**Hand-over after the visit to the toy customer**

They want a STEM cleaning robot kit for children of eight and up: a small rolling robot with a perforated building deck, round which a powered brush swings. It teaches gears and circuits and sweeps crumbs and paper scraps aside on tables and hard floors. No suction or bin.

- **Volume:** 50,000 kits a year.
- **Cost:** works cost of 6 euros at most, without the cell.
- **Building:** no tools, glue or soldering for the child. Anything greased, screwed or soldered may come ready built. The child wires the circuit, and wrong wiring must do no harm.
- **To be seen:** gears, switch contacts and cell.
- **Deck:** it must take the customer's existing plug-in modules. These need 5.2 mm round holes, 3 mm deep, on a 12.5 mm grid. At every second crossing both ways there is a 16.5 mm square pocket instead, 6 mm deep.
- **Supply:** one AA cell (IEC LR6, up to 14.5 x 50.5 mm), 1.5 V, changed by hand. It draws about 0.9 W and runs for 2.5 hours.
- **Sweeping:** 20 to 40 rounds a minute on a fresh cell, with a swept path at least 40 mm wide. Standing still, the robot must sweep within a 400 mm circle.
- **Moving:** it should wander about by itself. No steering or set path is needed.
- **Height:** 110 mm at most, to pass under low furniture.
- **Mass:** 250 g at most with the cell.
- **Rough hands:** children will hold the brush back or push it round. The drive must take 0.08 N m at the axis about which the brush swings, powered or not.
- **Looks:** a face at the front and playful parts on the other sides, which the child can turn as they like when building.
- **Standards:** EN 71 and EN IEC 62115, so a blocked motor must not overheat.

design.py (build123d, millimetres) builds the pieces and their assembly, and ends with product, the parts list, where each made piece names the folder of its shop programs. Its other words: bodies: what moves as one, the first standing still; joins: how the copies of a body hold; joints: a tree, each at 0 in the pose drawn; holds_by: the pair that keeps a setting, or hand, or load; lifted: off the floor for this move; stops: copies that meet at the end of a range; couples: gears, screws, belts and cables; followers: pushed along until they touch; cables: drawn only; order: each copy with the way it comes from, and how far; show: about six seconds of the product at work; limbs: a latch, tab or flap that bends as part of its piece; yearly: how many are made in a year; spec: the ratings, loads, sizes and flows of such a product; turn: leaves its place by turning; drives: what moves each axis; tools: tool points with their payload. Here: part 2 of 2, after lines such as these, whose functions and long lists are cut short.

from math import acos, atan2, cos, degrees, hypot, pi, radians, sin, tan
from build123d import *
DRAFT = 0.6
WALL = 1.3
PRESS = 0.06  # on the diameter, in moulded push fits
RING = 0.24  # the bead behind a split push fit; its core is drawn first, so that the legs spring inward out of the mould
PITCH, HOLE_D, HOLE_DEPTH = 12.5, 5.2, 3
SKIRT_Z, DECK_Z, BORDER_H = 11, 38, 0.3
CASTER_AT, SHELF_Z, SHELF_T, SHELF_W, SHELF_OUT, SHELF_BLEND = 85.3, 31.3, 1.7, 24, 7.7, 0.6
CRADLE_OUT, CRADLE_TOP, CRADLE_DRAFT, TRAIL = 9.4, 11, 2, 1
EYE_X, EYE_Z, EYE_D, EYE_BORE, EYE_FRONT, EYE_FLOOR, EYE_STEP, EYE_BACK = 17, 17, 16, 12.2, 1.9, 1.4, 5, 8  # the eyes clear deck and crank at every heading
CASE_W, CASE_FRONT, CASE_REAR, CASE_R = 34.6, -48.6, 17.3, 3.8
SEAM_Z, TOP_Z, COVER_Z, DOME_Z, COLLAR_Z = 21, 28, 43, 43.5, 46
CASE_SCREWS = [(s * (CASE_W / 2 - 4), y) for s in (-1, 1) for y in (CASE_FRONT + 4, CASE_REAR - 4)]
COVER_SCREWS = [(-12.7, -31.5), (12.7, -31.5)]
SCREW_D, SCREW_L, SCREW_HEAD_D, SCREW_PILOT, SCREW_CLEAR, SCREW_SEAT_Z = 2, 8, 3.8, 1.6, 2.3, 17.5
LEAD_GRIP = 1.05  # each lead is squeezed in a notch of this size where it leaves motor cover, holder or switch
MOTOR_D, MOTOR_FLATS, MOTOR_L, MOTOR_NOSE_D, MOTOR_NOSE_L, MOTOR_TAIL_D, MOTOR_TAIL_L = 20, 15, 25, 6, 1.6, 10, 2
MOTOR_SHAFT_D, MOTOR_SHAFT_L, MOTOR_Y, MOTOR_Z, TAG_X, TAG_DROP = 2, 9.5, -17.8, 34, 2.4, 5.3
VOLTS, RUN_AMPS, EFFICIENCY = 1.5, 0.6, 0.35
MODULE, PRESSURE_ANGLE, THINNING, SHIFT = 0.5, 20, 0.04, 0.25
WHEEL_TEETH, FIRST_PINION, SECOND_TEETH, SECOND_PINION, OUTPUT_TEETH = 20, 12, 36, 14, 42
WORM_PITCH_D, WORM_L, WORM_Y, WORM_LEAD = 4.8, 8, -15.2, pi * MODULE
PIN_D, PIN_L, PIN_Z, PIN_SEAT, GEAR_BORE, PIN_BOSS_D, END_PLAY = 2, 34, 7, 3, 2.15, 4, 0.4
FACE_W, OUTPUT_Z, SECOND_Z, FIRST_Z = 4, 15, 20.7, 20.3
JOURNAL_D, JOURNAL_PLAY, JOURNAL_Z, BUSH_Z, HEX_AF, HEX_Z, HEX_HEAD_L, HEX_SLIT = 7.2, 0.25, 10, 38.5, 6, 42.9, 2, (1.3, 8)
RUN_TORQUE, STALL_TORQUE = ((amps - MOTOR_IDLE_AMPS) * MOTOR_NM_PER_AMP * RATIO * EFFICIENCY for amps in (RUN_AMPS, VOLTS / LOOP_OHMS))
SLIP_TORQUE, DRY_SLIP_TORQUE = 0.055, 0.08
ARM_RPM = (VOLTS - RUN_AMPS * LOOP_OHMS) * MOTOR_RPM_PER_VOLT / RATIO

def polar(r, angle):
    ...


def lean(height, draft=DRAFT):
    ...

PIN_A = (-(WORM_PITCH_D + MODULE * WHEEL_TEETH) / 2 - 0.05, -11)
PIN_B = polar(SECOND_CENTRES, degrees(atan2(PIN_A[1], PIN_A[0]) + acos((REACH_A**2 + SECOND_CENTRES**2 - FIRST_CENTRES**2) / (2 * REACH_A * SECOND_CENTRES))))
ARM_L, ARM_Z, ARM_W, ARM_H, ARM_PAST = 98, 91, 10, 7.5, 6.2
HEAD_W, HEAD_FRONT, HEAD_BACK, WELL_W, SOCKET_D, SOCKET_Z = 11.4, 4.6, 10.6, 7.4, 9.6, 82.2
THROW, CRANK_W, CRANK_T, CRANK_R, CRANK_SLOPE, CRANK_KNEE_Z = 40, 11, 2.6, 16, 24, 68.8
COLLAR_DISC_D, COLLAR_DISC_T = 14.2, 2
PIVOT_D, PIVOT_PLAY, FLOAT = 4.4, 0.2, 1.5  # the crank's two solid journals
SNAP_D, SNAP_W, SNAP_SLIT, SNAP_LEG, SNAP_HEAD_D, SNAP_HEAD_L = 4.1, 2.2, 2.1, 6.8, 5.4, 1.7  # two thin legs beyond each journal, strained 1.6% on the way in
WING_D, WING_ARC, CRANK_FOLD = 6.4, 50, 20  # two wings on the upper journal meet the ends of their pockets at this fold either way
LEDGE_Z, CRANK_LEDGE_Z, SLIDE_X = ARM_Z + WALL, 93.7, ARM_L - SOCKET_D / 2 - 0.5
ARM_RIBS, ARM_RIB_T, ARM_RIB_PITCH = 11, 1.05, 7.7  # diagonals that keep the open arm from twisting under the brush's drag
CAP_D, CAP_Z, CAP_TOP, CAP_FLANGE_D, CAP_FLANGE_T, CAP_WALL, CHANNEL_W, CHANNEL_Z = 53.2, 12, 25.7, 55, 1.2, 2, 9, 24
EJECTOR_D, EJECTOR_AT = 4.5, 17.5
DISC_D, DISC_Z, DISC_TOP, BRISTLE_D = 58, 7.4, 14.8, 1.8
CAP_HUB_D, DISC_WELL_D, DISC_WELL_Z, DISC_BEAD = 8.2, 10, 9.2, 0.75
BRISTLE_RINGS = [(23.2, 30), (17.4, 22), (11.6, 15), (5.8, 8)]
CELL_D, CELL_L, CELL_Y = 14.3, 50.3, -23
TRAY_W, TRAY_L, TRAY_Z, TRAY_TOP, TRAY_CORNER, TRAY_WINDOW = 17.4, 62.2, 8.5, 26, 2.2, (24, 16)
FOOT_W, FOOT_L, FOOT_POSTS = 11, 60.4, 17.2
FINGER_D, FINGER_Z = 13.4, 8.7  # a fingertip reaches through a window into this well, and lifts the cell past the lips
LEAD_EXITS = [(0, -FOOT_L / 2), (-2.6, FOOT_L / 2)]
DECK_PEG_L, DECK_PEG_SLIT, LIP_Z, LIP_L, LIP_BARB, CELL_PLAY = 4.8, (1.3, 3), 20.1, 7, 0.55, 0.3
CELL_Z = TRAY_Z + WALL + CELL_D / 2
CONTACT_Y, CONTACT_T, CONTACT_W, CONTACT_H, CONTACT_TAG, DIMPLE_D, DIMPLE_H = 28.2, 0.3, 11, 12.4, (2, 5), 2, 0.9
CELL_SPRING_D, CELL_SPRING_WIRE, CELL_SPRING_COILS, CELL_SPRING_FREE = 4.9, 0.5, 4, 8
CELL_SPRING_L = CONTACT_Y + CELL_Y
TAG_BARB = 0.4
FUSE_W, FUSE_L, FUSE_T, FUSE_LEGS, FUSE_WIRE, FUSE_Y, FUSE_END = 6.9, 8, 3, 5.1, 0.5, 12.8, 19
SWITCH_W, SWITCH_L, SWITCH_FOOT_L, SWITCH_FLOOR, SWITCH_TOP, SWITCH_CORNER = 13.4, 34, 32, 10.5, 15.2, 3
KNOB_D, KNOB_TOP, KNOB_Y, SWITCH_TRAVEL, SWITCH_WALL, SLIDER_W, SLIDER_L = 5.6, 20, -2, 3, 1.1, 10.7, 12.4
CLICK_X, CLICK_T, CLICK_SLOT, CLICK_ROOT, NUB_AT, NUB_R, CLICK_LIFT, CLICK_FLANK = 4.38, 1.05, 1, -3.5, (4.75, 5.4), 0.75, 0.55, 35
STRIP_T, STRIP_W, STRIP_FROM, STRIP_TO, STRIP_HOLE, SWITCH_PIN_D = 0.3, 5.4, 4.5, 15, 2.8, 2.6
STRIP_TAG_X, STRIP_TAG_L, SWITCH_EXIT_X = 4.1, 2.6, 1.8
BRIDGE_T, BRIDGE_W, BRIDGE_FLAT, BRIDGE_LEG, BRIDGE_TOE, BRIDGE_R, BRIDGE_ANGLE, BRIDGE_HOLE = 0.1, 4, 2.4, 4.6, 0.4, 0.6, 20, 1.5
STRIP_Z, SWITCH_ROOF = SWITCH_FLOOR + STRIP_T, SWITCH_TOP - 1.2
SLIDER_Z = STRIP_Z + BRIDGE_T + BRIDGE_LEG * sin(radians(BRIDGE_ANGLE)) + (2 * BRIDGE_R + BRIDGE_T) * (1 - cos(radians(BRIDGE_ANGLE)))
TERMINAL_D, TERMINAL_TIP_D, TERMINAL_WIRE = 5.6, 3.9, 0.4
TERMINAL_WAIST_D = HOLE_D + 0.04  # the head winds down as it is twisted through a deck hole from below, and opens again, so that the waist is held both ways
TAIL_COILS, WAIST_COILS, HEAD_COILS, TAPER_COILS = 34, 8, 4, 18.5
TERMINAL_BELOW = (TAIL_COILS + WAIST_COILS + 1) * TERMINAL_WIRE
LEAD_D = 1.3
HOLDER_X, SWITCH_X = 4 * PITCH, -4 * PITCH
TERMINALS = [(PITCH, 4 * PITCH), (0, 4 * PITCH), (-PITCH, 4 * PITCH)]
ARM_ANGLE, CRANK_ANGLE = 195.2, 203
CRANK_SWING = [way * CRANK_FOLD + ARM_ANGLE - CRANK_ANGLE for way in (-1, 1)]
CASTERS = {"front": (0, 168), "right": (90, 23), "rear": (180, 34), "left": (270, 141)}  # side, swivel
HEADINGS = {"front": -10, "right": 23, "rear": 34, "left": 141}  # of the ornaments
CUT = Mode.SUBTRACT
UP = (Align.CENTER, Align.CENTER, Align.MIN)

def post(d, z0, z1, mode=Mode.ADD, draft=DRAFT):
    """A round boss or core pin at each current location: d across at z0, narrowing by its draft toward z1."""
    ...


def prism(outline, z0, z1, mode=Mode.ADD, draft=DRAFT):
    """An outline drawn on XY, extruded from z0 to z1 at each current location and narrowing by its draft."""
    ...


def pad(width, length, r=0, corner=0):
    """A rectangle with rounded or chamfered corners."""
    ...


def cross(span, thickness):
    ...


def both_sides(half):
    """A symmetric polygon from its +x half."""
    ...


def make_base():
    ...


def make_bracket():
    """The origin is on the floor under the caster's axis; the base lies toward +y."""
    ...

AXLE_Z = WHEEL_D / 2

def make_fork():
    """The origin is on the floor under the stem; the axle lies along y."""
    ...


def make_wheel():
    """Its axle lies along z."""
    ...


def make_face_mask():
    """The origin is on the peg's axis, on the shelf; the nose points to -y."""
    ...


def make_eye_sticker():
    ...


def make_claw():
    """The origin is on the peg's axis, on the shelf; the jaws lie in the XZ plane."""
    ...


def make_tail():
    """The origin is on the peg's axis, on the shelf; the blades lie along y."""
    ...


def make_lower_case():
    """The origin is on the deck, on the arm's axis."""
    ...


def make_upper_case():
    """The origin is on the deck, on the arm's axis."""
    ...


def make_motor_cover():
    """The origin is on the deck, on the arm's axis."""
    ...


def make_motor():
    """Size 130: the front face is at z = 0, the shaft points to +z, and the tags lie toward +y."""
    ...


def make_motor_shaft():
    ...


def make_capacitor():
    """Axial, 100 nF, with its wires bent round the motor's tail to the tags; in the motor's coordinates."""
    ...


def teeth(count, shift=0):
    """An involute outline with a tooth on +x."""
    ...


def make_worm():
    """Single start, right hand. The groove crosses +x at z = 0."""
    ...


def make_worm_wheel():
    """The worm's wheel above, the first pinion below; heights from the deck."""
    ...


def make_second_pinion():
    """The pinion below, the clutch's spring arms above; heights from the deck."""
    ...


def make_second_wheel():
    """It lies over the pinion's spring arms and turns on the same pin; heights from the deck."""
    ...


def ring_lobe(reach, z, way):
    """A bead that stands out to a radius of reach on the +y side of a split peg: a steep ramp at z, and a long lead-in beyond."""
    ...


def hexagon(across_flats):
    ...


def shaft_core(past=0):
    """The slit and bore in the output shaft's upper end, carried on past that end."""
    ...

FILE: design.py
def make_output_gear():
    """The last wheel, moulded with its hollow shaft; heights from the deck."""
    top, ledge = OUTPUT_Z + FACE_W + 0.6, LEDGE_Z - DECK_Z
    flat = HEX_AF / 2 - lean(ledge - HEX_Z)
    with BuildPart() as gear:
        prism(teeth(OUTPUT_TEETH, -SHIFT), OUTPUT_Z, top, draft=0)
        post(MODULE * OUTPUT_TEETH - 4.4, top, OUTPUT_Z + 1.6, CUT, 2)
        post(JOURNAL_D, OUTPUT_Z, JOURNAL_Z)
        chamfer(gear.edges().group_by(Axis.Z)[0], 0.3)
        post(JOURNAL_D + 1.4, OUTPUT_Z + 1.6, BUSH_Z - END_PLAY)
        post(JOURNAL_D, BUSH_Z - END_PLAY, HEX_Z)
        prism(hexagon(HEX_AF), HEX_Z, ledge)
        post(2 * flat - 0.1, ledge, ledge + HEX_HEAD_L, draft=12)
        with PolarLocations(0, 2):  # two beads spring out over the floor of the arm's well
            ring_lobe(flat + RING, ledge + 0.15, 1)
        post(4.8, JOURNAL_Z, HEX_Z - 2, CUT)
        add(shaft_core(), mode=CUT)
    return gear.part


def make_gear_pin():
    with BuildPart() as pin:
        Cylinder(PIN_D / 2, PIN_L, align=UP)
        chamfer(pin.edges().filter_by(GeomType.CIRCLE), 0.2)
    return pin.part


def make_screw():
    """Pan head tapping screw 2 x 8."""
    with BuildPart() as screw:
        post(SCREW_D, 0, 1.6 - SCREW_L, draft=0)
        post(SCREW_D, 1.6 - SCREW_L, -SCREW_L, draft=26.5)
        post(SCREW_HEAD_D, 0, 1.6, draft=0)
        fillet(screw.edges().group_by(Axis.Z)[-1], 0.7)
        prism(cross(2.2, 0.5), 1.6, 0.6, CUT, 0)
    return screw.part


def arm_section(width, height, x=0, r=None):
    """Round on top, with drafted sides."""
    with BuildSketch(Plane.YZ.offset(x), mode=Mode.PRIVATE) as section:
        with Locations((0, ARM_Z)):
            Trapezoid(width, height, 88, align=(Align.CENTER, Align.MIN))
        fillet(section.vertices().group_by(Axis.Y)[-1], r or width / 2 - 0.4)
    return section.sketch


def wing(d, arc):
    """A sector that lies arc degrees to each side of +x."""
    with BuildSketch(mode=Mode.PRIVATE) as outline:
        with BuildLine():
            rim = CenterArc((0, 0), d / 2, -arc, 2 * arc)
            Polyline(rim @ 1, (0, 0), rim @ 0)
        make_face()
    return outline.sketch


COLLAR_TOP = SOCKET_Z - FLOAT / 2
WING_TOP = CRANK_LEDGE_Z + FLOAT / 2 - SNAP_LEG


def crank_socket():
    """The room for the crank's upper pin: a bore, and two pockets whose ends are the crank's stops"""
    roof, d = WING_TOP + FLOAT / 2 + 0.2, WING_D + PIVOT_PLAY
    with BuildPart(mode=Mode.PRIVATE) as room:
        with PolarLocations(0, 2):
            prism(wing(d + 1, WING_ARC + CRANK_FOLD), SOCKET_Z, roof + 2, draft=0)
        with BuildSketch(Plane.XZ):
            Polygon((0, SOCKET_Z), (d / 2 + lean(roof - SOCKET_Z), SOCKET_Z), (d / 2, roof), (PIVOT_D / 2, roof + 1.8), (0, roof + 1.8), align=None)
        revolve(axis=Axis.Z, mode=Mode.INTERSECT)
        post(PIVOT_D + PIVOT_PLAY + 2 * lean(CRANK_LEDGE_Z - SOCKET_Z), SOCKET_Z, CRANK_LEDGE_Z)
        post(d + 0.7, SOCKET_Z, SOCKET_Z + 1, draft=55)
    return room.part


def make_arm():
    """The origin is on the floor under the driven axis; the arm points to +x."""
    tip = ARM_L + ARM_PAST
    inner_w, inner_h = ARM_W - 2 * WALL, ARM_H - WALL
    root = DECK_Z + HEX_Z
    with BuildSketch() as head:
        with Locations((HEAD_W / 2 - HEAD_BACK, 0)):
            Circle(HEAD_W / 2)
            Rectangle(HEAD_FRONT + HEAD_BACK - HEAD_W / 2, HEAD_W, align=(Align.MIN, Align.CENTER))
    with BuildSketch() as well:
        with Locations((HEAD_W / 2 - HEAD_BACK, 0)):
            Circle(WELL_W / 2)
            Rectangle(HEAD_FRONT + HEAD_BACK - HEAD_W / 2 - WALL, WELL_W, align=(Align.MIN, Align.CENTER))
        fillet(well.vertices().group_by(Axis.X)[-1], 1)
    with BuildPart() as arm:
        prism(head.sketch, ARM_Z, ARM_Z + ARM_H, draft=2)
        fillet(arm.edges().group_by(Axis.Z)[-1].sort_by(Axis.X)[:-1], 2.4)
        with BuildPart(mode=Mode.PRIVATE) as band:
            extrude(arm_section(HEAD_W + 1, ARM_H + 0.9, HEAD_FRONT - 1, 4), 1.8)
            fillet([edge for edge in band.edges().filter_by(Axis.X, reverse=True) if edge.center().Z > ARM_Z + 1], 0.4)
        add(band.part)
        extrude(arm_section(ARM_W, ARM_H, HEAD_FRONT), tip - HEAD_FRONT)
        prism(pad(2 * tip, 2 * ARM_W), ARM_Z, ARM_Z + 2 * ARM_H, Mode.INTERSECT, 6)
        fillet(arm.faces().sort_by(Axis.X)[-1].edges().sort_by(Axis.Z)[1:], 1)
        prism(well.sketch, ARM_Z + ARM_H + 1, LEDGE_Z, CUT, 2)
        with BuildPart(mode=Mode.PRIVATE) as channel:
            extrude(arm_section(inner_w, inner_h, HEAD_FRONT + 1), tip)
            with Locations((tip, 0)):
                prism(pad(2 * (tip - HEAD_FRONT - 1.2), ARM_W), ARM_Z, ARM_Z + ARM_H, Mode.INTERSECT, 2)
            with Locations(*[Location((HEAD_FRONT + 2 + (k + 0.5) * ARM_RIB_PITCH, 0), 45 * (-1) ** k) for k in range(ARM_RIBS)]):
                prism(pad(1.6 * ARM_RIB_PITCH, ARM_RIB_T), ARM_Z + ARM_H, ARM_Z + 0.4, CUT)
        add(channel.part, mode=CUT)
        extrude(arm_section(inner_w, inner_h, SLIDE_X), tip - SLIDE_X, taper=-DRAFT, mode=CUT)  # the tip is open for the slide that forms the ledge
        post(SOCKET_D, ARM_Z, root)
        prism(hexagon(HEX_AF - PRESS), root, LEDGE_Z, CUT)
        post(HEX_AF + 1.3, root, root + 0.8, CUT, 45)
        with Locations((ARM_L, 0)):
            post(SOCKET_D, ARM_Z, SOCKET_Z)
            post(SOCKET_D + 2 * lean(CRANK_LEDGE_Z - ARM_Z), CRANK_LEDGE_Z, ARM_Z)
            add(crank_socket(), mode=CUT)
    return arm.part


def snap_pin(length):
    """A solid journal from z = 0 upward, and beyond it two barbed legs that bear no side load"""
    journal, tip = length - SNAP_LEG, length + SNAP_HEAD_L
    with BuildPart(mode=Mode.PRIVATE) as pin:
        with BuildSketch(Plane.XZ):
            Polygon((0, 0), (SNAP_D / 2, 0), (SNAP_D / 2, length), (SNAP_HEAD_D / 2, length), (SNAP_HEAD_D / 2, length + 0.3),
                    (SNAP_D / 2 - 0.2, tip), (0, tip), align=None)
        revolve(axis=Axis.Z)
        prism(pad(2 * SNAP_HEAD_D, SNAP_W), 0, tip, Mode.INTERSECT, 0)
        post(PIVOT_D, 0, journal - 0.3, draft=0)
        post(PIVOT_D, journal - 0.3, journal, draft=45)
        with BuildSketch(Plane.XZ):
            with Locations((0, tip)):
                SlotCenterToCenter(2 * (tip - journal - 0.4), SNAP_SLIT, rotation=90)
        extrude(amount=PIVOT_D, both=True, taper=-DRAFT, mode=CUT)
    return pin.part


def make_crank():
    """The origin is on the floor under the upper pin; the S lies in the XZ plane."""
    top, foot = COLLAR_TOP, CHANNEL_Z
    with BuildLine() as path:
        FilletPolyline((0, 0, top - 1), (0, 0, CRANK_KNEE_Z), (THROW, 0, CRANK_KNEE_Z - lean(THROW, CRANK_SLOPE)), (THROW, 0, foot + 1), radius=CRANK_R)
    with BuildPart(mode=Mode.PRIVATE) as wings:  # they bear the brush's moment, and stop the fold
        with BuildSketch(Plane.XZ):
            Polygon((PIVOT_D / 2 - 0.4, top - 0.5), (WING_D / 2, top - 0.5), (WING_D / 2, WING_TOP - 0.3), (WING_D / 2 - 0.3, WING_TOP - 0.02), (PIVOT_D / 2 - 0.4, WING_TOP + 0.02), align=None)
        revolve(axis=Axis.Z)
        prism(wing(WING_D + 1, WING_ARC), top - 1, WING_TOP + 1, Mode.INTERSECT, 0)
    with BuildPart() as crank:
        with BuildSketch(Plane.XY.offset(top - 1)) as section:
            reach, root, edge = CRANK_W / 2, CRANK_T / 2, CRANK_T / 2 - 0.2
            Polygon(*both_sides([(edge, 0.5 - reach), (root, -root), (reach, -edge), (reach, edge), (root, root), (edge, reach - 0.5)]), align=None)
            fillet(section.vertices(), 1)
        sweep(path=path.wire())
        with BuildPart(mode=Mode.PRIVATE) as collar:
            with BuildSketch(Plane.XZ) as disc:
                Polygon((0, 0), (COLLAR_DISC_D / 2, 0.2), (COLLAR_DISC_D / 2, COLLAR_DISC_T - 0.2), (0, COLLAR_DISC_T), align=None)
                fillet(disc.vertices().group_by(Axis.X)[-1], 0.6)
            revolve(axis=Axis.Z)
        with Locations((0, 0, top - COLLAR_DISC_T), (THROW, 0, foot - 0.07)):
            add(collar.part)
        with Locations((0, 0, top - 0.5)):
            add(snap_pin(CRANK_LEDGE_Z + FLOAT / 2 - top + 0.5))
        with PolarLocations(0, 2):
            add(wings.part)
        with Locations(Location((THROW, 0, foot + 0.5), (180, 0, 0))):
            add(snap_pin(foot + 0.5 - CAP_Z + END_PLAY))
    return crank.part


def cap_grooves(grow):
    """The cross of channels in the cap's top and the two notches in its rim, grown by a wall for the inside."""
    with BuildSketch() as plan:
        Rectangle(CHANNEL_W + 2 * grow, CAP_FLANGE_D + 4)
        RectangleRounded(CAP_D - 7 + 2 * grow, CHANNEL_W + 2 * grow, 3.5 + grow)
        Circle(COLLAR_DISC_D / 2 + 1 + grow)
    with BuildPart(mode=Mode.PRIVATE) as grooves:
        prism(plan.sketch, CHANNEL_Z - grow, CAP_TOP + 1, draft=0)
        with BuildSketch(Plane(origin=(0, -CAP_D / 2 + 2.2 + grow, CAP_TOP)).rotated((88, 0, 0))) as notch:
            Trapezoid(CHANNEL_W - 0.2 + 2 * grow, 10.5 + grow, 87, align=(Align.CENTER, Align.MIN), rotation=180)
            fillet(notch.vertices().group_by(Axis.Y)[0], 3 + grow)
        extrude(amount=5)
        mirror(about=Plane.XZ)
    return grooves.part


def make_brush_cap():
    """The origin is on the floor under its hub."""
    with BuildPart(mode=Mode.PRIVATE) as room:
        post(CAP_D - 2 * CAP_WALL, CAP_Z, CAP_TOP - CAP_WALL, draft=1.5)
        add(cap_grooves(CAP_WALL), mode=CUT)
    with BuildPart() as cap:
        post(CAP_D, CAP_Z, CAP_TOP, draft=1.5)
        fillet(cap.edges().group_by(Axis.Z)[-1], 1.2)
        post(CAP_FLANGE_D, CAP_Z, CAP_Z + CAP_FLANGE_T, draft=0)
        add(cap_grooves(0), mode=CUT)
        add(room.part, mode=CUT)
        with PolarLocations(EJECTOR_AT, 4, 45):
            post(EJECTOR_D, CAP_TOP - CAP_WALL, CAP_TOP - CAP_WALL + 0.2, CUT, 0)
        post(CAP_HUB_D, CHANNEL_Z - 0.5, CAP_Z)
        for mouth in (CHANNEL_Z, CAP_Z):
            post(PIVOT_D + PIVOT_PLAY + lean(CHANNEL_Z - CAP_Z), mouth, (CHANNEL_Z + CAP_Z) / 2, CUT)
        post(SNAP_HEAD_D + 0.2, CHANNEL_Z, CHANNEL_Z - 1, CUT, 30)
    return cap.part


def make_brush_disc():
    """A solid soft pad, on which the cap stands. The origin is on the floor under its middle."""
    seat, bead = CAP_FLANGE_D / 2 + 0.05, CAP_Z + CAP_FLANGE_T
    with BuildPart(mode=Mode.PRIVATE) as bristle:
        post(BRISTLE_D, DISC_Z, 0, draft=1.5)
        fillet(bristle.edges().group_by(Axis.Z)[0], 0.4)
    with BuildPart() as disc:
        with BuildSketch(Plane.XZ) as half:
            Polygon((0, DISC_Z), (DISC_D / 2, DISC_Z), (DISC_D / 2 - 0.2, DISC_TOP), (seat + 0.15, DISC_TOP), (seat - DISC_BEAD, bead + 0.4), (seat, bead),
                    (seat - 0.02, CAP_Z), (0, CAP_Z), align=None)
            fillet(half.vertices().sort_by(Axis.X)[-2], 0.5)
        revolve(axis=Axis.Z)
        post(DISC_WELL_D, CAP_Z, DISC_WELL_Z, CUT, 10)  # room for the crank's barbs
        for radius, count in BRISTLE_RINGS:
            with PolarLocations(radius, count, 1.7):
                add(bristle.part)
    return disc.part


def peg_core(bore_to, past=0):
    """The slit and bore of a deck peg, carried on past its tip."""
    with BuildPart(mode=Mode.PRIVATE) as core:
        prism(pad(HOLE_D + 1 + 2 * lean(past), DECK_PEG_SLIT[0] + 2 * lean(past)), -DECK_PEG_L - past, DECK_PEG_SLIT[1])
        post(2.4 + 2 * lean(past), -DECK_PEG_L - past, bore_to)
    return core.part


def deck_pegs(spacing, floor, bore_to):
    """Two split pegs that are pushed into deck holes. The inner half of each springs, and its bead catches under the deck"""
    d, core = HOLE_D + PRESS, peg_core(bore_to)
    with Locations(Location((0, -spacing / 2), 0), Location((0, spacing / 2), 180)):
        post(d + 0.3, floor + 0.2, 0)
        post(d, 0, -HOLE_DEPTH, draft=0)
        post(d, -HOLE_DEPTH, -DECK_PEG_L, draft=10)
        ring_lobe(d / 2 + RING, -HOLE_DEPTH, -1)
        add(core, mode=CUT)


def tray_windows():
    with BuildPart(mode=Mode.PRIVATE) as windows:
        with GridLocations(TRAY_W + 1.2, 0, 2, 1):
            prism(pad(5, TRAY_WINDOW[0]), TRAY_Z - 1, TRAY_WINDOW[1], draft=3)
        fillet(windows.edges().filter_by(Axis.X).group_by(Axis.Z)[-1], 2)
        with GridLocations(CELL_D - 0.5, 0, 2, 1):  # the mould reaches through the floor to the lips
            prism(pad(1.7, LIP_L + 0.6), TRAY_Z - 1, LIP_Z)
        with GridLocations(CELL_D - 1.1, 0, 2, 1):
            prism(pad(1.6, FINGER_D + 0.2), TRAY_Z - 1, TRAY_Z + WALL, draft=0)
    return windows.part


def finger_well():
    """It runs across floor and foot, from window to window"""
    with BuildPart(mode=Mode.PRIVATE) as well:
        with BuildSketch(Plane.YZ):
            with Locations((0, FINGER_Z)):
                Circle(FINGER_D / 2)
                Rectangle(FINGER_D, TRAY_Z + WALL - FINGER_Z, align=(Align.CENTER, Align.MIN))
        extrude(amount=TRAY_W, both=True)
        prism(pad(FOOT_W + 0.8, 2 * FINGER_D), TRAY_Z + WALL, 0, Mode.INTERSECT)
    return well.part


def make_cell_holder():
    """The origin is on the deck under its middle."""
    floor = TRAY_Z + WALL
    with BuildPart() as holder:
        prism(pad(TRAY_W + 0.2, TRAY_L + 0.2, corner=TRAY_CORNER), TRAY_TOP - 1.5, TRAY_Z)
        prism(pad(TRAY_W + 1.2, TRAY_L + 1.4, corner=TRAY_CORNER + 0.2), TRAY_TOP - 1.5, TRAY_TOP, draft=0)
        prism(pad(FOOT_W + 0.2, FOOT_L + 0.2, 2.4), TRAY_Z, 0)
        with GridLocations(FOOT_W - 2.6, FOOT_POSTS, 2, 2):
            post(4.6, TRAY_Z, 0)
        prism(pad(FOOT_W - 2.2, FOOT_L - 2.2, 1.3), 0, TRAY_Z, CUT)
        with GridLocations(FOOT_W - 2.6, FOOT_POSTS, 2, 2):
            post(2.4, 0, TRAY_Z, CUT)
        prism(pad(TRAY_W - 2.1, TRAY_L - 2.4, corner=TRAY_CORNER - 0.7), TRAY_TOP, floor, CUT)
        with BuildPart(mode=Mode.PRIVATE) as lips:  # the cell snaps in under them
            with BuildSketch(Plane.XZ):
                tip = CELL_D / 2 - LIP_BARB
                Polygon((tip, LIP_Z), (tip + 1.35, LIP_Z), (tip + 1.35, LIP_Z + 4.4), (tip + 0.02, LIP_Z + 0.5), align=None)
            extrude(amount=LIP_L, both=True)
            prism(pad(TRAY_W, LIP_L), LIP_Z, TRAY_TOP, Mode.INTERSECT)
            mirror(about=Plane.YZ)
        add(lips.part)
        add(tray_windows(), mode=CUT)
        add(finger_well(), mode=CUT)
        with GridLocations(CELL_D + CELL_PLAY + 1.1, 40, 2, 2):  # ribs that centre the cell
            prism(pad(1.1, 1.2), floor, TRAY_TOP - 4)
        with GridLocations(6, 2 * (CONTACT_Y + CONTACT_T + 0.9), 2, 2):  # each contact is wedged between two pairs of ribs
            prism(pad(1.2, 1.9), floor, floor + CONTACT_H)
        with GridLocations(12.2, 2 * (CONTACT_Y - 0.6), 2, 2):
            prism(pad(3.4, 1.3), floor, floor + CONTACT_H)
        deck_pegs(4 * PITCH, TRAY_Z, TRAY_Z)
        with GridLocations(0, 2 * (CONTACT_Y + 0.5), 1, 2):  # the tags pass through the floor, and their barbs catch under it
            prism(pad(CONTACT_TAG[0] + 0.2, 1.2), floor, TRAY_Z, CUT, 0)
        with Locations((0, FUSE_Y)):  # ribs grip the fuse on all four sides
            with GridLocations(FUSE_W - PRESS + 1.2, FUSE_L / 2, 2, 2):
                prism(pad(1.2, 1.1), TRAY_Z, TRAY_Z - FUSE_T, draft=0)
            with GridLocations(0, FUSE_L - PRESS + 1.1, 1, 2):
                prism(pad(3, 1.1), TRAY_Z, TRAY_Z - FUSE_T, draft=0)
        with Locations(*LEAD_EXITS):  # each lead is pressed up into a slot
            prism(pad(LEAD_GRIP + 2 * lean(TRAY_Z - 2), 3.4), 0, TRAY_Z, CUT)
            prism(pad(2.2, 4.2), 0, 1.6, CUT, 20)
    return holder.part


def contact_outline():
    """The flat of a cell contact; the cell's axis is at the origin, and the tag points to -y."""
    low, tag = -CELL_D / 2, CONTACT_TAG[0] / 2
    catch = low - WALL - 0.15
    with BuildSketch(mode=Mode.PRIVATE) as outline:
        Polygon(*both_sides([(tag, low - CONTACT_TAG[1]), (tag, catch - 1.8), (tag + TAG_BARB, catch - 0.4), (tag + TAG_BARB, catch), (tag, catch),
                             (tag, low), (CONTACT_W / 2, low), (CONTACT_W / 2, low + CONTACT_H)]), align=None)
        fillet(outline.vertices(), 0.15)
    return outline.sketch


def make_cell_contact():
    with BuildPart() as contact:
        extrude(contact_outline(), CONTACT_T)
        post(DIMPLE_D + 2 * DIMPLE_H, CONTACT_T, CONTACT_T + DIMPLE_H, draft=45)
        post(DIMPLE_D + 2 * DIMPLE_H, 0, DIMPLE_H, CUT, 45)
    return contact.part


def make_cell_spring():
    with BuildPart() as spring:
        Cylinder(CELL_SPRING_D / 2, CELL_SPRING_L, align=UP)
        Cylinder(CELL_SPRING_D / 2 - CELL_SPRING_WIRE, CELL_SPRING_L, align=UP, mode=CUT)
    return spring.part


def make_fuse():
    """Radial PTC between ribs under the holder's floor, one leg bent round the peg to the plus tag; in the holder's coordinates"""
    z, x, start = TRAY_Z - FUSE_T / 2, FUSE_LEGS / 2, FUSE_Y + FUSE_L / 2 - 2
    tag = CONTACT_Y + CONTACT_T + FUSE_WIRE / 2
    legs = [[(x, start, z), (x, 20, z), (x + 1, 22, z), (x + 1, 26.5, z), (x - 0.5, tag, z), (-0.6, tag, z)],
            [(-x, start, z), (-x, FUSE_END - 1.6, z), (-x - 0.4, FUSE_END, z)]]
    with BuildPart() as fuse:
        with Locations((0, FUSE_Y, z)):
            Box(FUSE_W, FUSE_L, FUSE_T)
        fillet(fuse.edges(), 0.6)
        for leg in legs:
            with BuildLine(mode=Mode.PRIVATE) as path:
                FilletPolyline(*leg, radius=0.8)
            with BuildSketch(Plane(leg[0], z_dir=(0, 1, 0))):
                Circle(FUSE_WIRE / 2)
            sweep(path=path.wire())
    return fuse.part


def make_cell():
    with BuildPart() as cell:
        Cylinder(CELL_D / 2, CELL_L - 1.2, align=UP)
        chamfer(cell.edges().filter_by(GeomType.CIRCLE), 0.4)
        Cylinder(2.55, CELL_L, align=UP)
    return cell.part


def make_switch_body():
    """The origin is on the deck under its middle."""
    under = SWITCH_FLOOR - 1.5
    with BuildPart() as body:
        prism(pad(SWITCH_W, SWITCH_L, 1, SWITCH_CORNER), SWITCH_FLOOR, under)
        prism(pad(FOOT_W + 0.7, SWITCH_FOOT_L + 0.9, 4), under, 0, draft=1)
        prism(pad(FOOT_W - 2, SWITCH_FOOT_L - 2.6, 2.6), 0, under, CUT, 1)
        deck_pegs(2 * PITCH, under, SWITCH_FLOOR - 3)
        prism(pad(STRIP_W, 2 * STRIP_FROM - 0.2), SWITCH_FLOOR, STRIP_Z, draft=2)  # the land between the strips
        with GridLocations(STRIP_W + 1.2, 2 * (STRIP_TO - STRIP_TAG_L - 1.2), 2, 2):
            prism(pad(1.1, 2), SWITCH_FLOOR, SWITCH_FLOOR + 0.8, draft=2)
        with GridLocations(0, 2 * PITCH, 1, 2):
            post(SWITCH_PIN_D, SWITCH_FLOOR, SWITCH_FLOOR - 3, CUT, 0)
    return body.part


def make_switch_cover():
    with BuildPart() as cover:
        prism(pad(SWITCH_W, SWITCH_L, 1, SWITCH_CORNER), SWITCH_FLOOR, SWITCH_TOP + 1, draft=2)
        with BuildSketch(Plane.YZ):
            with Locations((0, SWITCH_TOP + 1)):
                Trapezoid(21, 1, 40, align=(Align.CENTER, Align.MIN), rotation=180)
        extrude(amount=SWITCH_W, both=True, mode=CUT)
        prism(pad(SWITCH_W - 2 * SWITCH_WALL, SWITCH_L - 2.4, corner=SWITCH_CORNER - 0.7), SWITCH_FLOOR, SWITCH_ROOF, CUT, 1)
        with BuildSketch(Plane.XY.offset(SWITCH_FLOOR + 0.2)):  # the detent's ridges
            crest, y, run = NUB_AT[0] + NUB_R - CLICK_LIFT, NUB_AT[1] + SWITCH_TRAVEL / 2, 1 / tan(radians(CLICK_FLANK))
            Polygon((crest, y), (crest + 1, y - run), (crest + 1, y + run), align=None)
            mirror(about=Plane.YZ)
        extrude(amount=SWITCH_ROOF - SWITCH_FLOOR)
        with GridLocations(0, 2 * PITCH, 1, 2):
            post(4.2, SWITCH_ROOF, STRIP_Z)
            post(SWITCH_PIN_D - 0.1, STRIP_Z, SWITCH_FLOOR - 2.4, draft=0)
            post(SWITCH_PIN_D - 0.1, SWITCH_FLOOR - 2.4, SWITCH_FLOOR - 2.9, draft=30)
            post(2, SWITCH_TOP + 1, SWITCH_FLOOR + 1.6, CUT, 2)
        with BuildSketch(Plane.XY.offset(SWITCH_ROOF)):
            with Locations((0, KNOB_Y + SWITCH_TRAVEL / 2)):
                SlotCenterToCenter(SWITCH_TRAVEL - 0.3, KNOB_D + 0.3, rotation=90)
        extrude(amount=3, mode=CUT)
        with BuildSketch(Plane.XZ.offset(SWITCH_L / 2 - 0.5)):
            with Locations((SWITCH_EXIT_X, SWITCH_FLOOR)):
                RectangleRounded(LEAD_D + 0.3, 2 * LEAD_GRIP, 0.5)
        notch = extrude(amount=1.4, both=True, mode=Mode.PRIVATE)
        with PolarLocations(0, 2):
            add(notch, mode=CUT)
    return cover.part


def make_switch_slider():
    """The origin is on the deck under the bridge's middle; the knob stands forward of it."""
    with BuildSketch() as spring:
        with Locations((CLICK_X, 0)):
            Rectangle(CLICK_T, SLIDER_L)
        with Locations(NUB_AT):
            Circle(NUB_R)
    with BuildPart() as slider:
        prism(pad(2 * (CLICK_X - CLICK_T / 2 - CLICK_SLOT), SLIDER_L, 0.5), SLIDER_Z, SWITCH_ROOF - 0.05, draft=0)
        with Locations((0, (CLICK_ROOT - SLIDER_L / 2) / 2)):
            prism(pad(SLIDER_W, SLIDER_L / 2 + CLICK_ROOT, 0.5), SLIDER_Z, SWITCH_ROOF - 0.05, draft=0)
        prism(spring.sketch, SWITCH_FLOOR + 0.2, SWITCH_ROOF - 0.05, draft=0)
        mirror(about=Plane.YZ)
        with GridLocations(BRIDGE_W + 0.95, 0, 2, 1):
            prism(pad(0.75, BRIDGE_FLAT), SLIDER_Z, SLIDER_Z - 0.7, draft=0)
        post(BRIDGE_HOLE - 0.2, SLIDER_Z, SLIDER_Z - 0.9, draft=0)
        with Locations((0, KNOB_Y)):
            post(KNOB_D, SWITCH_ROOF - 0.05, KNOB_TOP)
            fillet(slider.edges().group_by(Axis.Z)[-1], 0.7)
            post(2.2, KNOB_TOP, SWITCH_ROOF, CUT, 1)
    return slider.part


def strip_outline():
    """The flat of a switch strip; its hole is at the origin, and its solder tag points to -x."""
    with BuildSketch(mode=Mode.PRIVATE) as outline:
        half, start, end = STRIP_W / 2, STRIP_FROM - PITCH, STRIP_TO - PITCH
        Polygon((-half, start), (half, start), (half, end), (-STRIP_TAG_X, end), (-STRIP_TAG_X, end - STRIP_TAG_L), (-half, end - STRIP_TAG_L), align=None)
        fillet(outline.vertices(), 0.3)
    return outline.sketch


def make_switch_strip():
    with BuildPart() as strip:
        extrude(strip_outline(), STRIP_T)
        post(STRIP_HOLE, 0, STRIP_T, CUT, 0)
    return strip.part


def make_switch_bridge():
    """A leaf along x: its flat lies on z = 0, and both legs slope down to a turned-up toe."""
    middle = BRIDGE_R + BRIDGE_T / 2
    with BuildPart() as bridge:
        with BuildSketch(Plane.XZ):
            with BuildLine():
                flat = Line((0, BRIDGE_T / 2), (BRIDGE_FLAT / 2, BRIDGE_T / 2))
                knee = JernArc(flat @ 1, flat % 1, middle, -BRIDGE_ANGLE)
                leg = Line(knee @ 1, knee @ 1 + (knee % 1) * BRIDGE_LEG)
                heel = JernArc(leg @ 1, leg % 1, middle, 2 * BRIDGE_ANGLE)
                Line(heel @ 1, heel @ 1 + (heel % 1) * BRIDGE_TOE)
            trace(line_width=BRIDGE_T)
        extrude(amount=BRIDGE_W / 2, both=True)
        mirror(about=Plane.YZ)
        post(BRIDGE_HOLE, 0, BRIDGE_T, CUT, 0)
    return bridge.part


def make_spring_terminal():
    deck, r, waist = TERMINAL_BELOW, TERMINAL_D / 2, TERMINAL_WAIST_D / 2
    taper = deck + (HEAD_COILS + 0.5) * TERMINAL_WIRE
    outside = [(r, 0), (r, deck - HOLE_DEPTH - 0.2), (waist, deck - HOLE_DEPTH), (waist, deck - 0.2), (r, deck + 0.1), (r, taper),
               (TERMINAL_TIP_D / 2, taper + (TAPER_COILS + 0.5) * TERMINAL_WIRE)]
    with BuildPart() as terminal:
        with BuildSketch(Plane.XZ):
            Polygon(*outside, *[(r - TERMINAL_WIRE, z) for r, z in outside[::-1]], align=None)
        revolve(axis=Axis.Z)
    return terminal.part


def meshed(angle, place, count, other, other_count):
    """How a gear at other must be turned to mesh with one at place that is turned by angle."""
    line = degrees(atan2(other[1] - place[1], other[0] - place[0]))
    return line + 180 + 180 / other_count - (angle - line) * count / other_count


SECOND_ANGLE = meshed(ARM_ANGLE, (0, 0), OUTPUT_TEETH, PIN_B, SECOND_PINION)

FIRST_ANGLE = meshed(SECOND_ANGLE, PIN_B, SECOND_TEETH, PIN_A, FIRST_PINION)
WORM_ANGLE = 180 - 360 * (PIN_A[1] - WORM_Y) / WORM_LEAD - FIRST_ANGLE * WHEEL_TEETH
ELBOW = polar(ARM_L, ARM_ANGLE)
BRUSH = tuple(a + b for a, b in zip(ELBOW, polar(THROW, CRANK_ANGLE)))
SWIVELS = {name: Location((*polar(CASTER_AT, side - 90), 0), (0, 0, swivel)) for name, (side, swivel) in CASTERS.items()}
SHELVES = {name: Location((*polar(CASTER_AT, side - 90), SHELF_Z), (0, 0, HEADINGS[name])) for name, (side, _) in CASTERS.items()}

if __name__ == "__main__":
    deck = Location((0, 0, DECK_Z))
    motor = deck * Location((0, MOTOR_Y, MOTOR_Z), (-90, 0, 0))
    holder = deck * Location((HOLDER_X, 0, 0))
    switch = deck * Location((SWITCH_X, 0, 0))
    face = SHELVES["front"]
    bracket, fork, wheel, claw, sticker = make_bracket(), make_fork(), make_wheel(), make_claw(), make_eye_sticker()
    pin, screw, contact, strip, terminal = make_gear_pin(), make_screw(), make_cell_contact(), make_switch_strip(), make_spring_terminal()
    assembly = Compound(children=[
        Location((0, 0, 0)) * make_base(),  # Base-1
        *[Location((*polar(CASTER_AT, side - 90), 0), (0, 0, side)) * bracket for side, _ in CASTERS.values()],  # Bracket
        *[place * fork for place in SWIVELS.values()],  # Fork
        *[place * Location((TRAIL, 0, AXLE_Z), (90, 0, 0)) * wheel for place in SWIVELS.values()],  # Wheel
        face * make_face_mask(),  # Face mask-1
        *[face * Location((x, EYE_FLOOR, EYE_Z), (90, 0, 0)) * sticker for x in (-EYE_X, EYE_X)],  # Eye sticker
        *[SHELVES[side] * claw for side in ("right", "left")],  # Claw
        SHELVES["rear"] * make_tail(),  # Tail-1
        deck * make_lower_case(),  # Lower case-1
        deck * make_upper_case(),  # Upper case-1
        deck * make_motor_cover(),  # Motor cover-1
        motor * make_motor(),  # Motor-1
        motor * make_motor_shaft(),  # Motor shaft-1
        motor * make_capacitor(),  # Capacitor-1
        motor * Location((0, 0, WORM_Y - MOTOR_Y), (0, 0, WORM_ANGLE)) * make_worm(),  # Worm-1
        deck * Location((*PIN_A, 0), (0, 0, FIRST_ANGLE)) * make_worm_wheel(),  # Worm wheel-1
        deck * Location((*PIN_B, 0), (0, 0, SECOND_ANGLE)) * make_second_pinion(),  # Second pinion-1
        deck * Location((*PIN_B, 0), (0, 0, SECOND_ANGLE)) * make_second_wheel(),  # Second wheel-1
        deck * Location((0, 0, 0), (0, 0, ARM_ANGLE)) * make_output_gear(),  # Output gear-1
        *[deck * Location((*at, PIN_Z)) * pin for at in (PIN_A, PIN_B)],  # Gear pin
        *[deck * Location((*at, SCREW_SEAT_Z), (180, 0, 0)) * screw for at in CASE_SCREWS],  # Screw
        *[deck * Location((*at, TOP_Z - 1.2), (180, 0, 0)) * screw for at in COVER_SCREWS],  # Screw
        Location((0, 0, 0), (0, 0, ARM_ANGLE)) * make_arm(),  # Arm-1
        Location((*ELBOW, 0), (0, 0, CRANK_ANGLE)) * make_crank(),  # Crank-1
        Location((*BRUSH, 0)) * make_brush_cap(),  # Brush cap-1
        Location((*BRUSH, 0)) * make_brush_disc(),  # Brush disc-1
        holder * make_cell_holder(),  # Cell holder-1
        *[holder * Rotation(0, 0, end) * Location((0, CONTACT_Y + CONTACT_T, CELL_Z), (90, 0, 0)) * contact for end in (0, 180)],  # Cell contact
        holder * Location((0, -CONTACT_Y, CELL_Z), (-90, 0, 0)) * make_cell_spring(),  # Cell spring-1
        holder * make_fuse(),  # Fuse-1
        holder * Location((0, CELL_Y, CELL_Z), (-90, 0, 0)) * make_cell(),  # Cell-1
        switch * make_switch_body(),  # Switch body-1
        switch * make_switch_cover(),  # Switch cover-1
        switch * make_switch_slider(),  # Switch slider-1
        *[switch * Rotation(0, 0, end) * Location((0, PITCH, SWITCH_FLOOR)) * strip for end in (0, 180)],  # Switch strip
        switch * Location((0, 0, SLIDER_Z - BRIDGE_T), (0, 0, 90)) * make_switch_bridge(),  # Switch bridge-1
        *[deck * Location((*at, -TERMINAL_BELOW)) * terminal for at in TERMINALS],  # Spring terminal
    ])


def made(name, material, finish, **more):
    return {name: {"folder": name.lower().replace(" ", "_"), "material": material, "finish": finish, **more}}


def lead(colour, *points):
    """An insulated lead on the frame, through points that it passes smoothly."""
    spots = [Vector(p) for p in points]
    ways = [((spots[k] - spots[max(k - 1, 0)]).normalized() if k else Vector()) + ((spots[k + 1] - spots[k]).normalized() if k + 1 < len(spots) else Vector()) for k in range(len(spots))]
    return {"d": LEAD_D, "finish": f"{colour} plastic", "through": [["frame", list(p), list(way.normalized())] for p, way in zip(spots, ways)]}


def step(*copies, way=(0, 0, 1), travel=30):
    return {"put": list(copies), "from": list(way), "travel": travel}


def hinge(name, on, at, axis=(0, 0, 1), **more):
    return {"name": name, "type": "hinge", "on": on, "moves": name, "at": list(at), "axis": list(axis), **more}


def across(name):
    """The direction of a caster's axle."""
    return (*polar(1, CASTERS[name][1] + 90), 0)


BLUE, GREEN, BLACK = "#0aa8ea plastic", "#30c050 plastic", "#1c1c1f plastic"
ORANGE, TINTED = "translucent #ff8a28 plastic", "translucent #0a4ccc plastic"
MOTOR = "DC can motor size 130, 1.5 V, 9100 rpm idle, 0.6 A running, 2.55 mN m stalled, knurled shaft"
DOWN = (0, 0, -1)
ORNAMENTS = {"front": "Face mask-1", "right": "Claw-1", "rear": "Tail-1", "left": "Claw-2"}
NUMBERED = list(enumerate(CASTERS, 1))
TAG_Y, TAG_Z = MOTOR_Y - MOTOR_L - 1.2, DECK_Z + MOTOR_Z - TAG_DROP + 0.2
CLAMP_Y, CLAMP_Z = 4 * PITCH - TERMINAL_D / 2 + 0.4, DECK_Z - 9  # 20 coils from the end of the tail, which a finger bends aside to open them
SOLDER_Z, CELL_TAG_Z, NOTCH_Z = DECK_Z + STRIP_Z + LEAD_D / 2, DECK_Z + TRAY_Z - 2, DECK_Z + TOP_Z + LEAD_GRIP / 2
SWITCH_EXIT_Z, FUSE_Z = DECK_Z + SWITCH_FLOOR + LEAD_GRIP / 2, DECK_Z + TRAY_Z - FUSE_T / 2
CLICKS = {"left click": -1, "right click": 1}


def switch_lead(end, *under_deck):
    """From a strip's tag at the front (-1) or rear (1), through its notch and down the next deck hole."""
    above = [(STRIP_TAG_X - 0.9, STRIP_TO - 1.4, SOLDER_Z), (SWITCH_EXIT_X + 0.2, SWITCH_L / 2 - 1.2, SWITCH_EXIT_Z), (SWITCH_EXIT_X - 0.3, SWITCH_L / 2 + 1.5, SWITCH_EXIT_Z),
             (0, 2 * PITCH, DECK_Z + 3), (0, 2 * PITCH, DECK_Z - 4)]
    return lead("red", *[(SWITCH_X - end * x, end * y, z) for x, y, z in above], *under_deck)


product = {
    "name": "STEM cleaning robot kit",
    "yearly": 50000,
    "pieces": {
        **made("Base", "ABS", BLACK),
        **made("Bracket", "ABS", BLUE),
        **made("Fork", "ABS", BLUE),
        **made("Wheel", "PC", ORANGE),
        **made("Face mask", "PC", ORANGE),
        **made("Eye sticker", "PET", "white plastic"),
        **made("Claw", "PC", ORANGE),
        **made("Tail", "PC", ORANGE),
        **made("Lower case", "ABS", TINTED),
        **made("Upper case", "ABS", TINTED),
        **made("Motor cover", "ABS", TINTED),
        "Motor": {"bought": MOTOR, "finish": "zinc steel", "material": "steel", "grams": 16.7},
        "Motor shaft": {"bought": MOTOR, "finish": "steel", "material": "steel", "grams": 0.8},
        "Capacitor": {"bought": "ceramic capacitor 100 nF 50 V, axial", "finish": "#d09a30 plastic", "material": "ceramic", "grams": 0.1},
        **made("Worm", "acetal (POM)", "white plastic"),
        **made("Worm wheel", "PA6", GREEN),
        **made("Second pinion", "acetal (POM)", GREEN),
        **made("Second wheel", "acetal (POM)", GREEN),
        **made("Output gear", "PA6", GREEN),
        **made("Gear pin", "stainless steel 304", "stainless steel"),
        "Screw": {"bought": "TAPPING 2x8"},
        **made("Arm", "ABS", BLUE),
        **made("Crank", "ABS", BLUE),
        **made("Brush cap", "PC", ORANGE),
        **made("Brush disc", "TPE", BLACK),
        **made("Cell holder", "PC", "clear"),
        **made("Cell contact", "brass C260", "nickel"),
        **made("Cell spring", "spring steel", "nickel"),
        "Fuse": {"bought": "resettable PTC fuse, radial, 0.75 A hold, 1.3 A trip, 0.14 ohm, 6 V", "finish": "#d8b030 plastic", "material": "epoxy", "grams": 0.3},
        "Cell": {"bought": "CELL AA", "finish": "#202024 plastic", "grams": 23},
        **made("Switch body", "PC", "clear"),
        **made("Switch cover", "PC", "clear"),
        **made("Switch slider", "PC", "clear"),
        **made("Switch strip", "brass C260", "tin"),
        **made("Switch bridge", "phosphor bronze", "phosphor bronze", flexible=True),
        **made("Spring terminal", "spring steel", "nickel", flexible=True),
    },
    "bodies": {
        "frame": ["Base-1"],
        "arm": ["Output gear-1", "Arm-1"],
        "second gear": ["Second pinion-1", "Second wheel-1"],
        "worm wheel": ["Worm wheel-1"],
        "rotor": ["Motor shaft-1", "Worm-1"],
        "crank": ["Crank-1"],
        "brush": ["Brush cap-1", "Brush disc-1"],
        "switch": ["Switch slider-1", "Switch bridge-1"],
        **{f"{name} caster": [f"Fork-{k}"] for k, name in NUMBERED},
        **{f"{name} wheel": [f"Wheel-{k}"] for k, name in NUMBERED},
    },
    "joins": [
        *[[f"Bracket-{k}", "Base-1", "snap"] for k, _ in NUMBERED],
        *[[ORNAMENTS[name], f"Bracket-{k}", "press"] for k, name in NUMBERED],
        *[[ORNAMENTS[name], f"Fork-{k}", "snap"] for k, name in NUMBERED],
        *[[f"Eye sticker-{k}", "Face mask-1", "glue"] for k in (1, 2)],
        ["Lower case-1", "Base-1", "snap"],
        ["Worm-1", "Motor shaft-1", "press"],  # on the knurl
        ["Capacitor-1", "Motor-1", "solder"],
        ["Arm-1", "Output gear-1", "press"],  # the hexagon drives, and two beads keep it on
        ["Brush cap-1", "Brush disc-1", "snap"],
        ["Cell holder-1", "Base-1", "press"],  # split pegs with beads, as on the switch
        *[[f"Cell contact-{k}", "Cell holder-1", "press"] for k in (1, 2)],
        ["Cell spring-1", "Cell contact-2", "solder"],
        ["Fuse-1", "Cell contact-1", "solder"],
        ["Fuse-1", "Cell holder-1", "press"],
        ["Cell-1", "Cell holder-1", "snap"],
        *[[f"Wheel-{k}", f"Fork-{k}", "snap"] for k, _ in NUMBERED],
        ["Crank-1", "Arm-1", "snap"],
        ["Brush cap-1", "Crank-1", "snap"],
        ["Switch body-1", "Base-1", "press"],
        ["Switch cover-1", "Switch body-1", "glue"],  # solvent cement
        *[[f"Spring terminal-{k}", "Base-1", "snap"] for k in (1, 2, 3)],
    ],
    "joints": [
        hinge("arm", "frame", (0, 0, ARM_Z)),
        hinge("second gear", "frame", (*PIN_B, DECK_Z + SECOND_Z)),
        hinge("worm wheel", "frame", (*PIN_A, DECK_Z + MOTOR_Z)),
        hinge("rotor", "frame", (0, MOTOR_Y, DECK_Z + MOTOR_Z), (0, 1, 0)),
        # The floor's drag lays the crank on its trailing stop, where the brush runs clear of deck and casters. It floats, so that the brush rests on the floor
        {"name": "crank", "type": "turn-slide", "on": "arm", "moves": "crank", "at": [*ELBOW, ARM_Z], "axis": [0, 0, 1],
         "range": {"turn": CRANK_SWING, "slide": [-FLOAT / 2, FLOAT / 2]}, "lifted": True},
        hinge("brush", "crank", (*BRUSH, CHANNEL_Z)),
        # With their short trail the casters keep their headings, and roll or skid. Crank and brush weigh 29 g and grip with 0.23 N, 136 from the deck's middle:
        # that is 0.031 N m, and the deck gives way at 0.02 to 0.03 as the arm comes round. Brush and deck slip by turns, and the robot wanders
        *[hinge(f"{name} caster", "frame", (SWIVELS[name] * Location((0, 0, SHELF_Z))).position) for name in CASTERS],
        *[hinge(f"{name} wheel", f"{name} caster", (SWIVELS[name] * Location((TRAIL, 0, AXLE_Z))).position, across(name)) for name in CASTERS],
        {"name": "switch", "type": "slide", "on": "frame", "moves": "switch", "at": [SWITCH_X, 0, DECK_Z + SLIDER_Z], "axis": [0, 1, 0],
         "range": [0, SWITCH_TRAVEL], "holds_by": ["Switch slider-1", "Switch cover-1"]},  # on at 0, toward the eyes
    ],
    "limbs": [{"name": name, "of": "Switch slider-1", "at": [SWITCH_X + side * CLICK_X, CLICK_ROOT, DECK_Z + SLIDER_Z], "axis": [0, 0, side], "range": [0, 5],
               "box": [[side * NUB_AT[0] - 1.2, CLICK_ROOT, SWITCH_FLOOR], [side * NUB_AT[0] + 1.2, SLIDER_L, SWITCH_ROOF]]} for name, side in CLICKS.items()],
    "followers": [{"joint": name, "between": [name, "Switch cover-1"], "toward": -1} for name in CLICKS],
    "stops": [
        *[{"joint": "switch", "at": end, "between": ["Switch slider-1", "Switch cover-1"]} for end in (0, SWITCH_TRAVEL)],
        *[{"joint": "crank.turn", "at": end, "between": ["Crank-1", "Arm-1"]} for end in CRANK_SWING],
        *[{"joint": "crank.slide", "at": way * FLOAT / 2, "between": ["Crank-1", "Arm-1"]} for way in (-1, 1)],
    ],
    "couples": [
        {"follows": "second gear", "drive": "arm", "ratio": -OUTPUT_TEETH / SECOND_PINION, "between": ["Second pinion-1", "Output gear-1"]},
        {"follows": "worm wheel", "drive": "second gear", "ratio": -SECOND_TEETH / FIRST_PINION, "between": ["Worm wheel-1", "Second wheel-1"]},
        {"follows": "rotor", "drive": "worm wheel", "ratio": -WHEEL_TEETH, "between": ["Worm-1", "Worm wheel-1"]},
    ],
    "drives": [{"joint": "arm", "by": ["Motor-1", "Motor shaft-1"], "rated": RUN_TORQUE, "peak": min(SLIP_TORQUE, STALL_TORQUE), "speed": 6 * ARM_RPM, "brake": False}],
    "tools": [{"on": "Brush disc-1", "at": [*BRUSH, 0], "payload_kg": 0}],
    # One rail: an alkaline AA cell, 1.5 V, 0.6 A running and up to 0.9 A while the clutch slips, through 26 AWG leads.
    # Cell plus - fuse - terminal 1 - switch - terminal 2 - motor - terminal 3 - cell minus. The switch is the motor's driver and the only stop.
    "cables": [
        lead("red", (HOLDER_X - 2.9, FUSE_END, FUSE_Z), (HOLDER_X - 3.6, 2 * PITCH, FUSE_Z), (HOLDER_X + LEAD_EXITS[1][0], FOOT_L / 2 - 1, FUSE_Z),
             (HOLDER_X + LEAD_EXITS[1][0] + 0.3, FOOT_L / 2 + 2, FUSE_Z - 0.2), (HOLDER_X, 3 * PITCH, DECK_Z + 1), (HOLDER_X, 3 * PITCH, DECK_Z - 4),
             (44, 36, 27), (26, 35, 27), (16, 40, 28.5), (PITCH + 1, CLAMP_Y, CLAMP_Z)),
        switch_lead(1, (-43, 24, 26), (-10, 24, 24.5), (7, 35, 26), (PITCH - 1, CLAMP_Y, CLAMP_Z)),
        switch_lead(-1, (-45, -19, 27), (-30, 5, 27), (-8, 30, 27.5), (-1, CLAMP_Y, CLAMP_Z)),
        lead("red", (-TAG_X + 0.6, TAG_Y, TAG_Z), (-1.4, CASE_FRONT + 0.4, NOTCH_Z), (-1.8, -53.5, 61), (-2.5, -54, 51), (-0.5, -50.9, DECK_Z + 2), (0, -50.7, DECK_Z - 4),
             (0, -43, 27.5), (0, 0, 28), (1, 35, 28.5), (1, CLAMP_Y, CLAMP_Z)),
        lead("black", (TAG_X - 0.6, TAG_Y, TAG_Z), (1.2, CASE_FRONT + 0.4, NOTCH_Z), (2.6, -53.5, 61), (7.5, -52.5, 50), (PITCH - 0.4, -50.7, DECK_Z + 2), (PITCH, -50.5, DECK_Z - 4),
             (11, -43, 26), (-4, -5, 22.5), (-13, 30, 22.5), (-PITCH - 1, CLAMP_Y, CLAMP_Z)),
        lead("black", (HOLDER_X, -CONTACT_Y - CONTACT_T, CELL_TAG_Z), (HOLDER_X, -33, 44.5), (HOLDER_X, -3 * PITCH, DECK_Z + 1), (HOLDER_X, -3 * PITCH, DECK_Z - 4),
             (45, -32, 26), (15, 5, 21), (-7, 30, 21.5), (-PITCH + 1, CLAMP_Y, CLAMP_Z)),
    ],
    "order": [
        {"group": "motor", "steps": [step("Motor-1", "Motor shaft-1"), step("Worm-1", way=(0, 1, 0), travel=12), step("Capacitor-1", way=(0, -1, 0), travel=8)]},
        {"group": "top", "steps": [step("Upper case-1"), {"put": ["@motor"], "path": [[0, 0, 1.7], [0, -14, 0], [0, 0, 20]]}, step("Motor cover-1"),
                                   step("Screw-5", "Screw-6", way=DOWN)]},
        # Teeth, bearings and the clutch's notches get silicone grease before the case is shut
        {"group": "drive", "steps": [step("Lower case-1"), step("Gear pin-1", "Gear pin-2", "Output gear-1"), step("Second pinion-1", travel=45), step("Second wheel-1", travel=45),
                                     step("Worm wheel-1", travel=45), step("@top", travel=45), step("Screw-1", "Screw-2", "Screw-3", "Screw-4", way=DOWN, travel=40)]},
        {"group": "minus", "steps": [step("Cell contact-2"), step("Cell spring-1", way=(0, 1, 0), travel=8)]},
        {"group": "holder", "steps": [step("Cell holder-1"), step("Cell contact-1"), step("@minus"), step("Fuse-1", way=DOWN, travel=15)]},
        {"group": "switch", "steps": [step("Switch body-1"), step("Switch strip-1", "Switch strip-2"), step("Switch bridge-1"), step("Switch slider-1"), step("Switch cover-1")]},
        {"group": "face", "steps": [step("Face mask-1"), step("Eye sticker-1", "Eye sticker-2", way=(*polar(1, HEADINGS["front"] - 90), 0), travel=10)]},
        *[{"group": f"{name} caster", "steps": [step(f"Fork-{k}"), step(f"Wheel-{k}", way=DOWN, travel=20)]} for k, name in NUMBERED],
        {"group": "brush", "steps": [step("Brush disc-1"), step("Brush cap-1")]},
        {"group": "sweeper", "steps": [step("Arm-1"), step("Crank-1", way=DOWN), step("@brush", way=DOWN)]},
        step("Base-1"),
        step("@drive"),
        step(*[f"Bracket-{k}" for k, _ in NUMBERED], way=DOWN),
        *[step(f"@{name} caster", way=DOWN) for name in CASTERS],
        step("@face"),
        step("Claw-1", "Claw-2", "Tail-1"),
        step("@holder"),
        step("@switch"),
        step("Spring terminal-1", "Spring terminal-2", "Spring terminal-3", way=DOWN),
        step("@sweeper"),
        step("Cell-1"),
    ],
    "show": [
        {"move": {"switch": SWITCH_TRAVEL}, "seconds": 0.4},
        {"move": {"switch": 0}, "seconds": 0.4},
        *[{"move": {"arm": arm, "crank.turn": CRANK_SWING[0], "brush": -arm, **{f"{name} wheel": -arm for name in CASTERS}},
           "seconds": (arm - start) / (6 * ARM_RPM), "steady": True} for start, arm in ((0, 90), (90, 720))],
        {"move": {"switch": SWITCH_TRAVEL}, "seconds": 0.4},
    ],
    "spec": {"grams": 201, "volts": VOLTS, "watts": VOLTS * RUN_AMPS, "run_hours": 2.5,  # the mass, with the cell, is an estimate, as are the motor's figures
             "loads": [{"joint": "arm", "newton_metres": DRY_SLIP_TORQUE}]},  # a hand forces the arm after the clutch's grease has gone
}
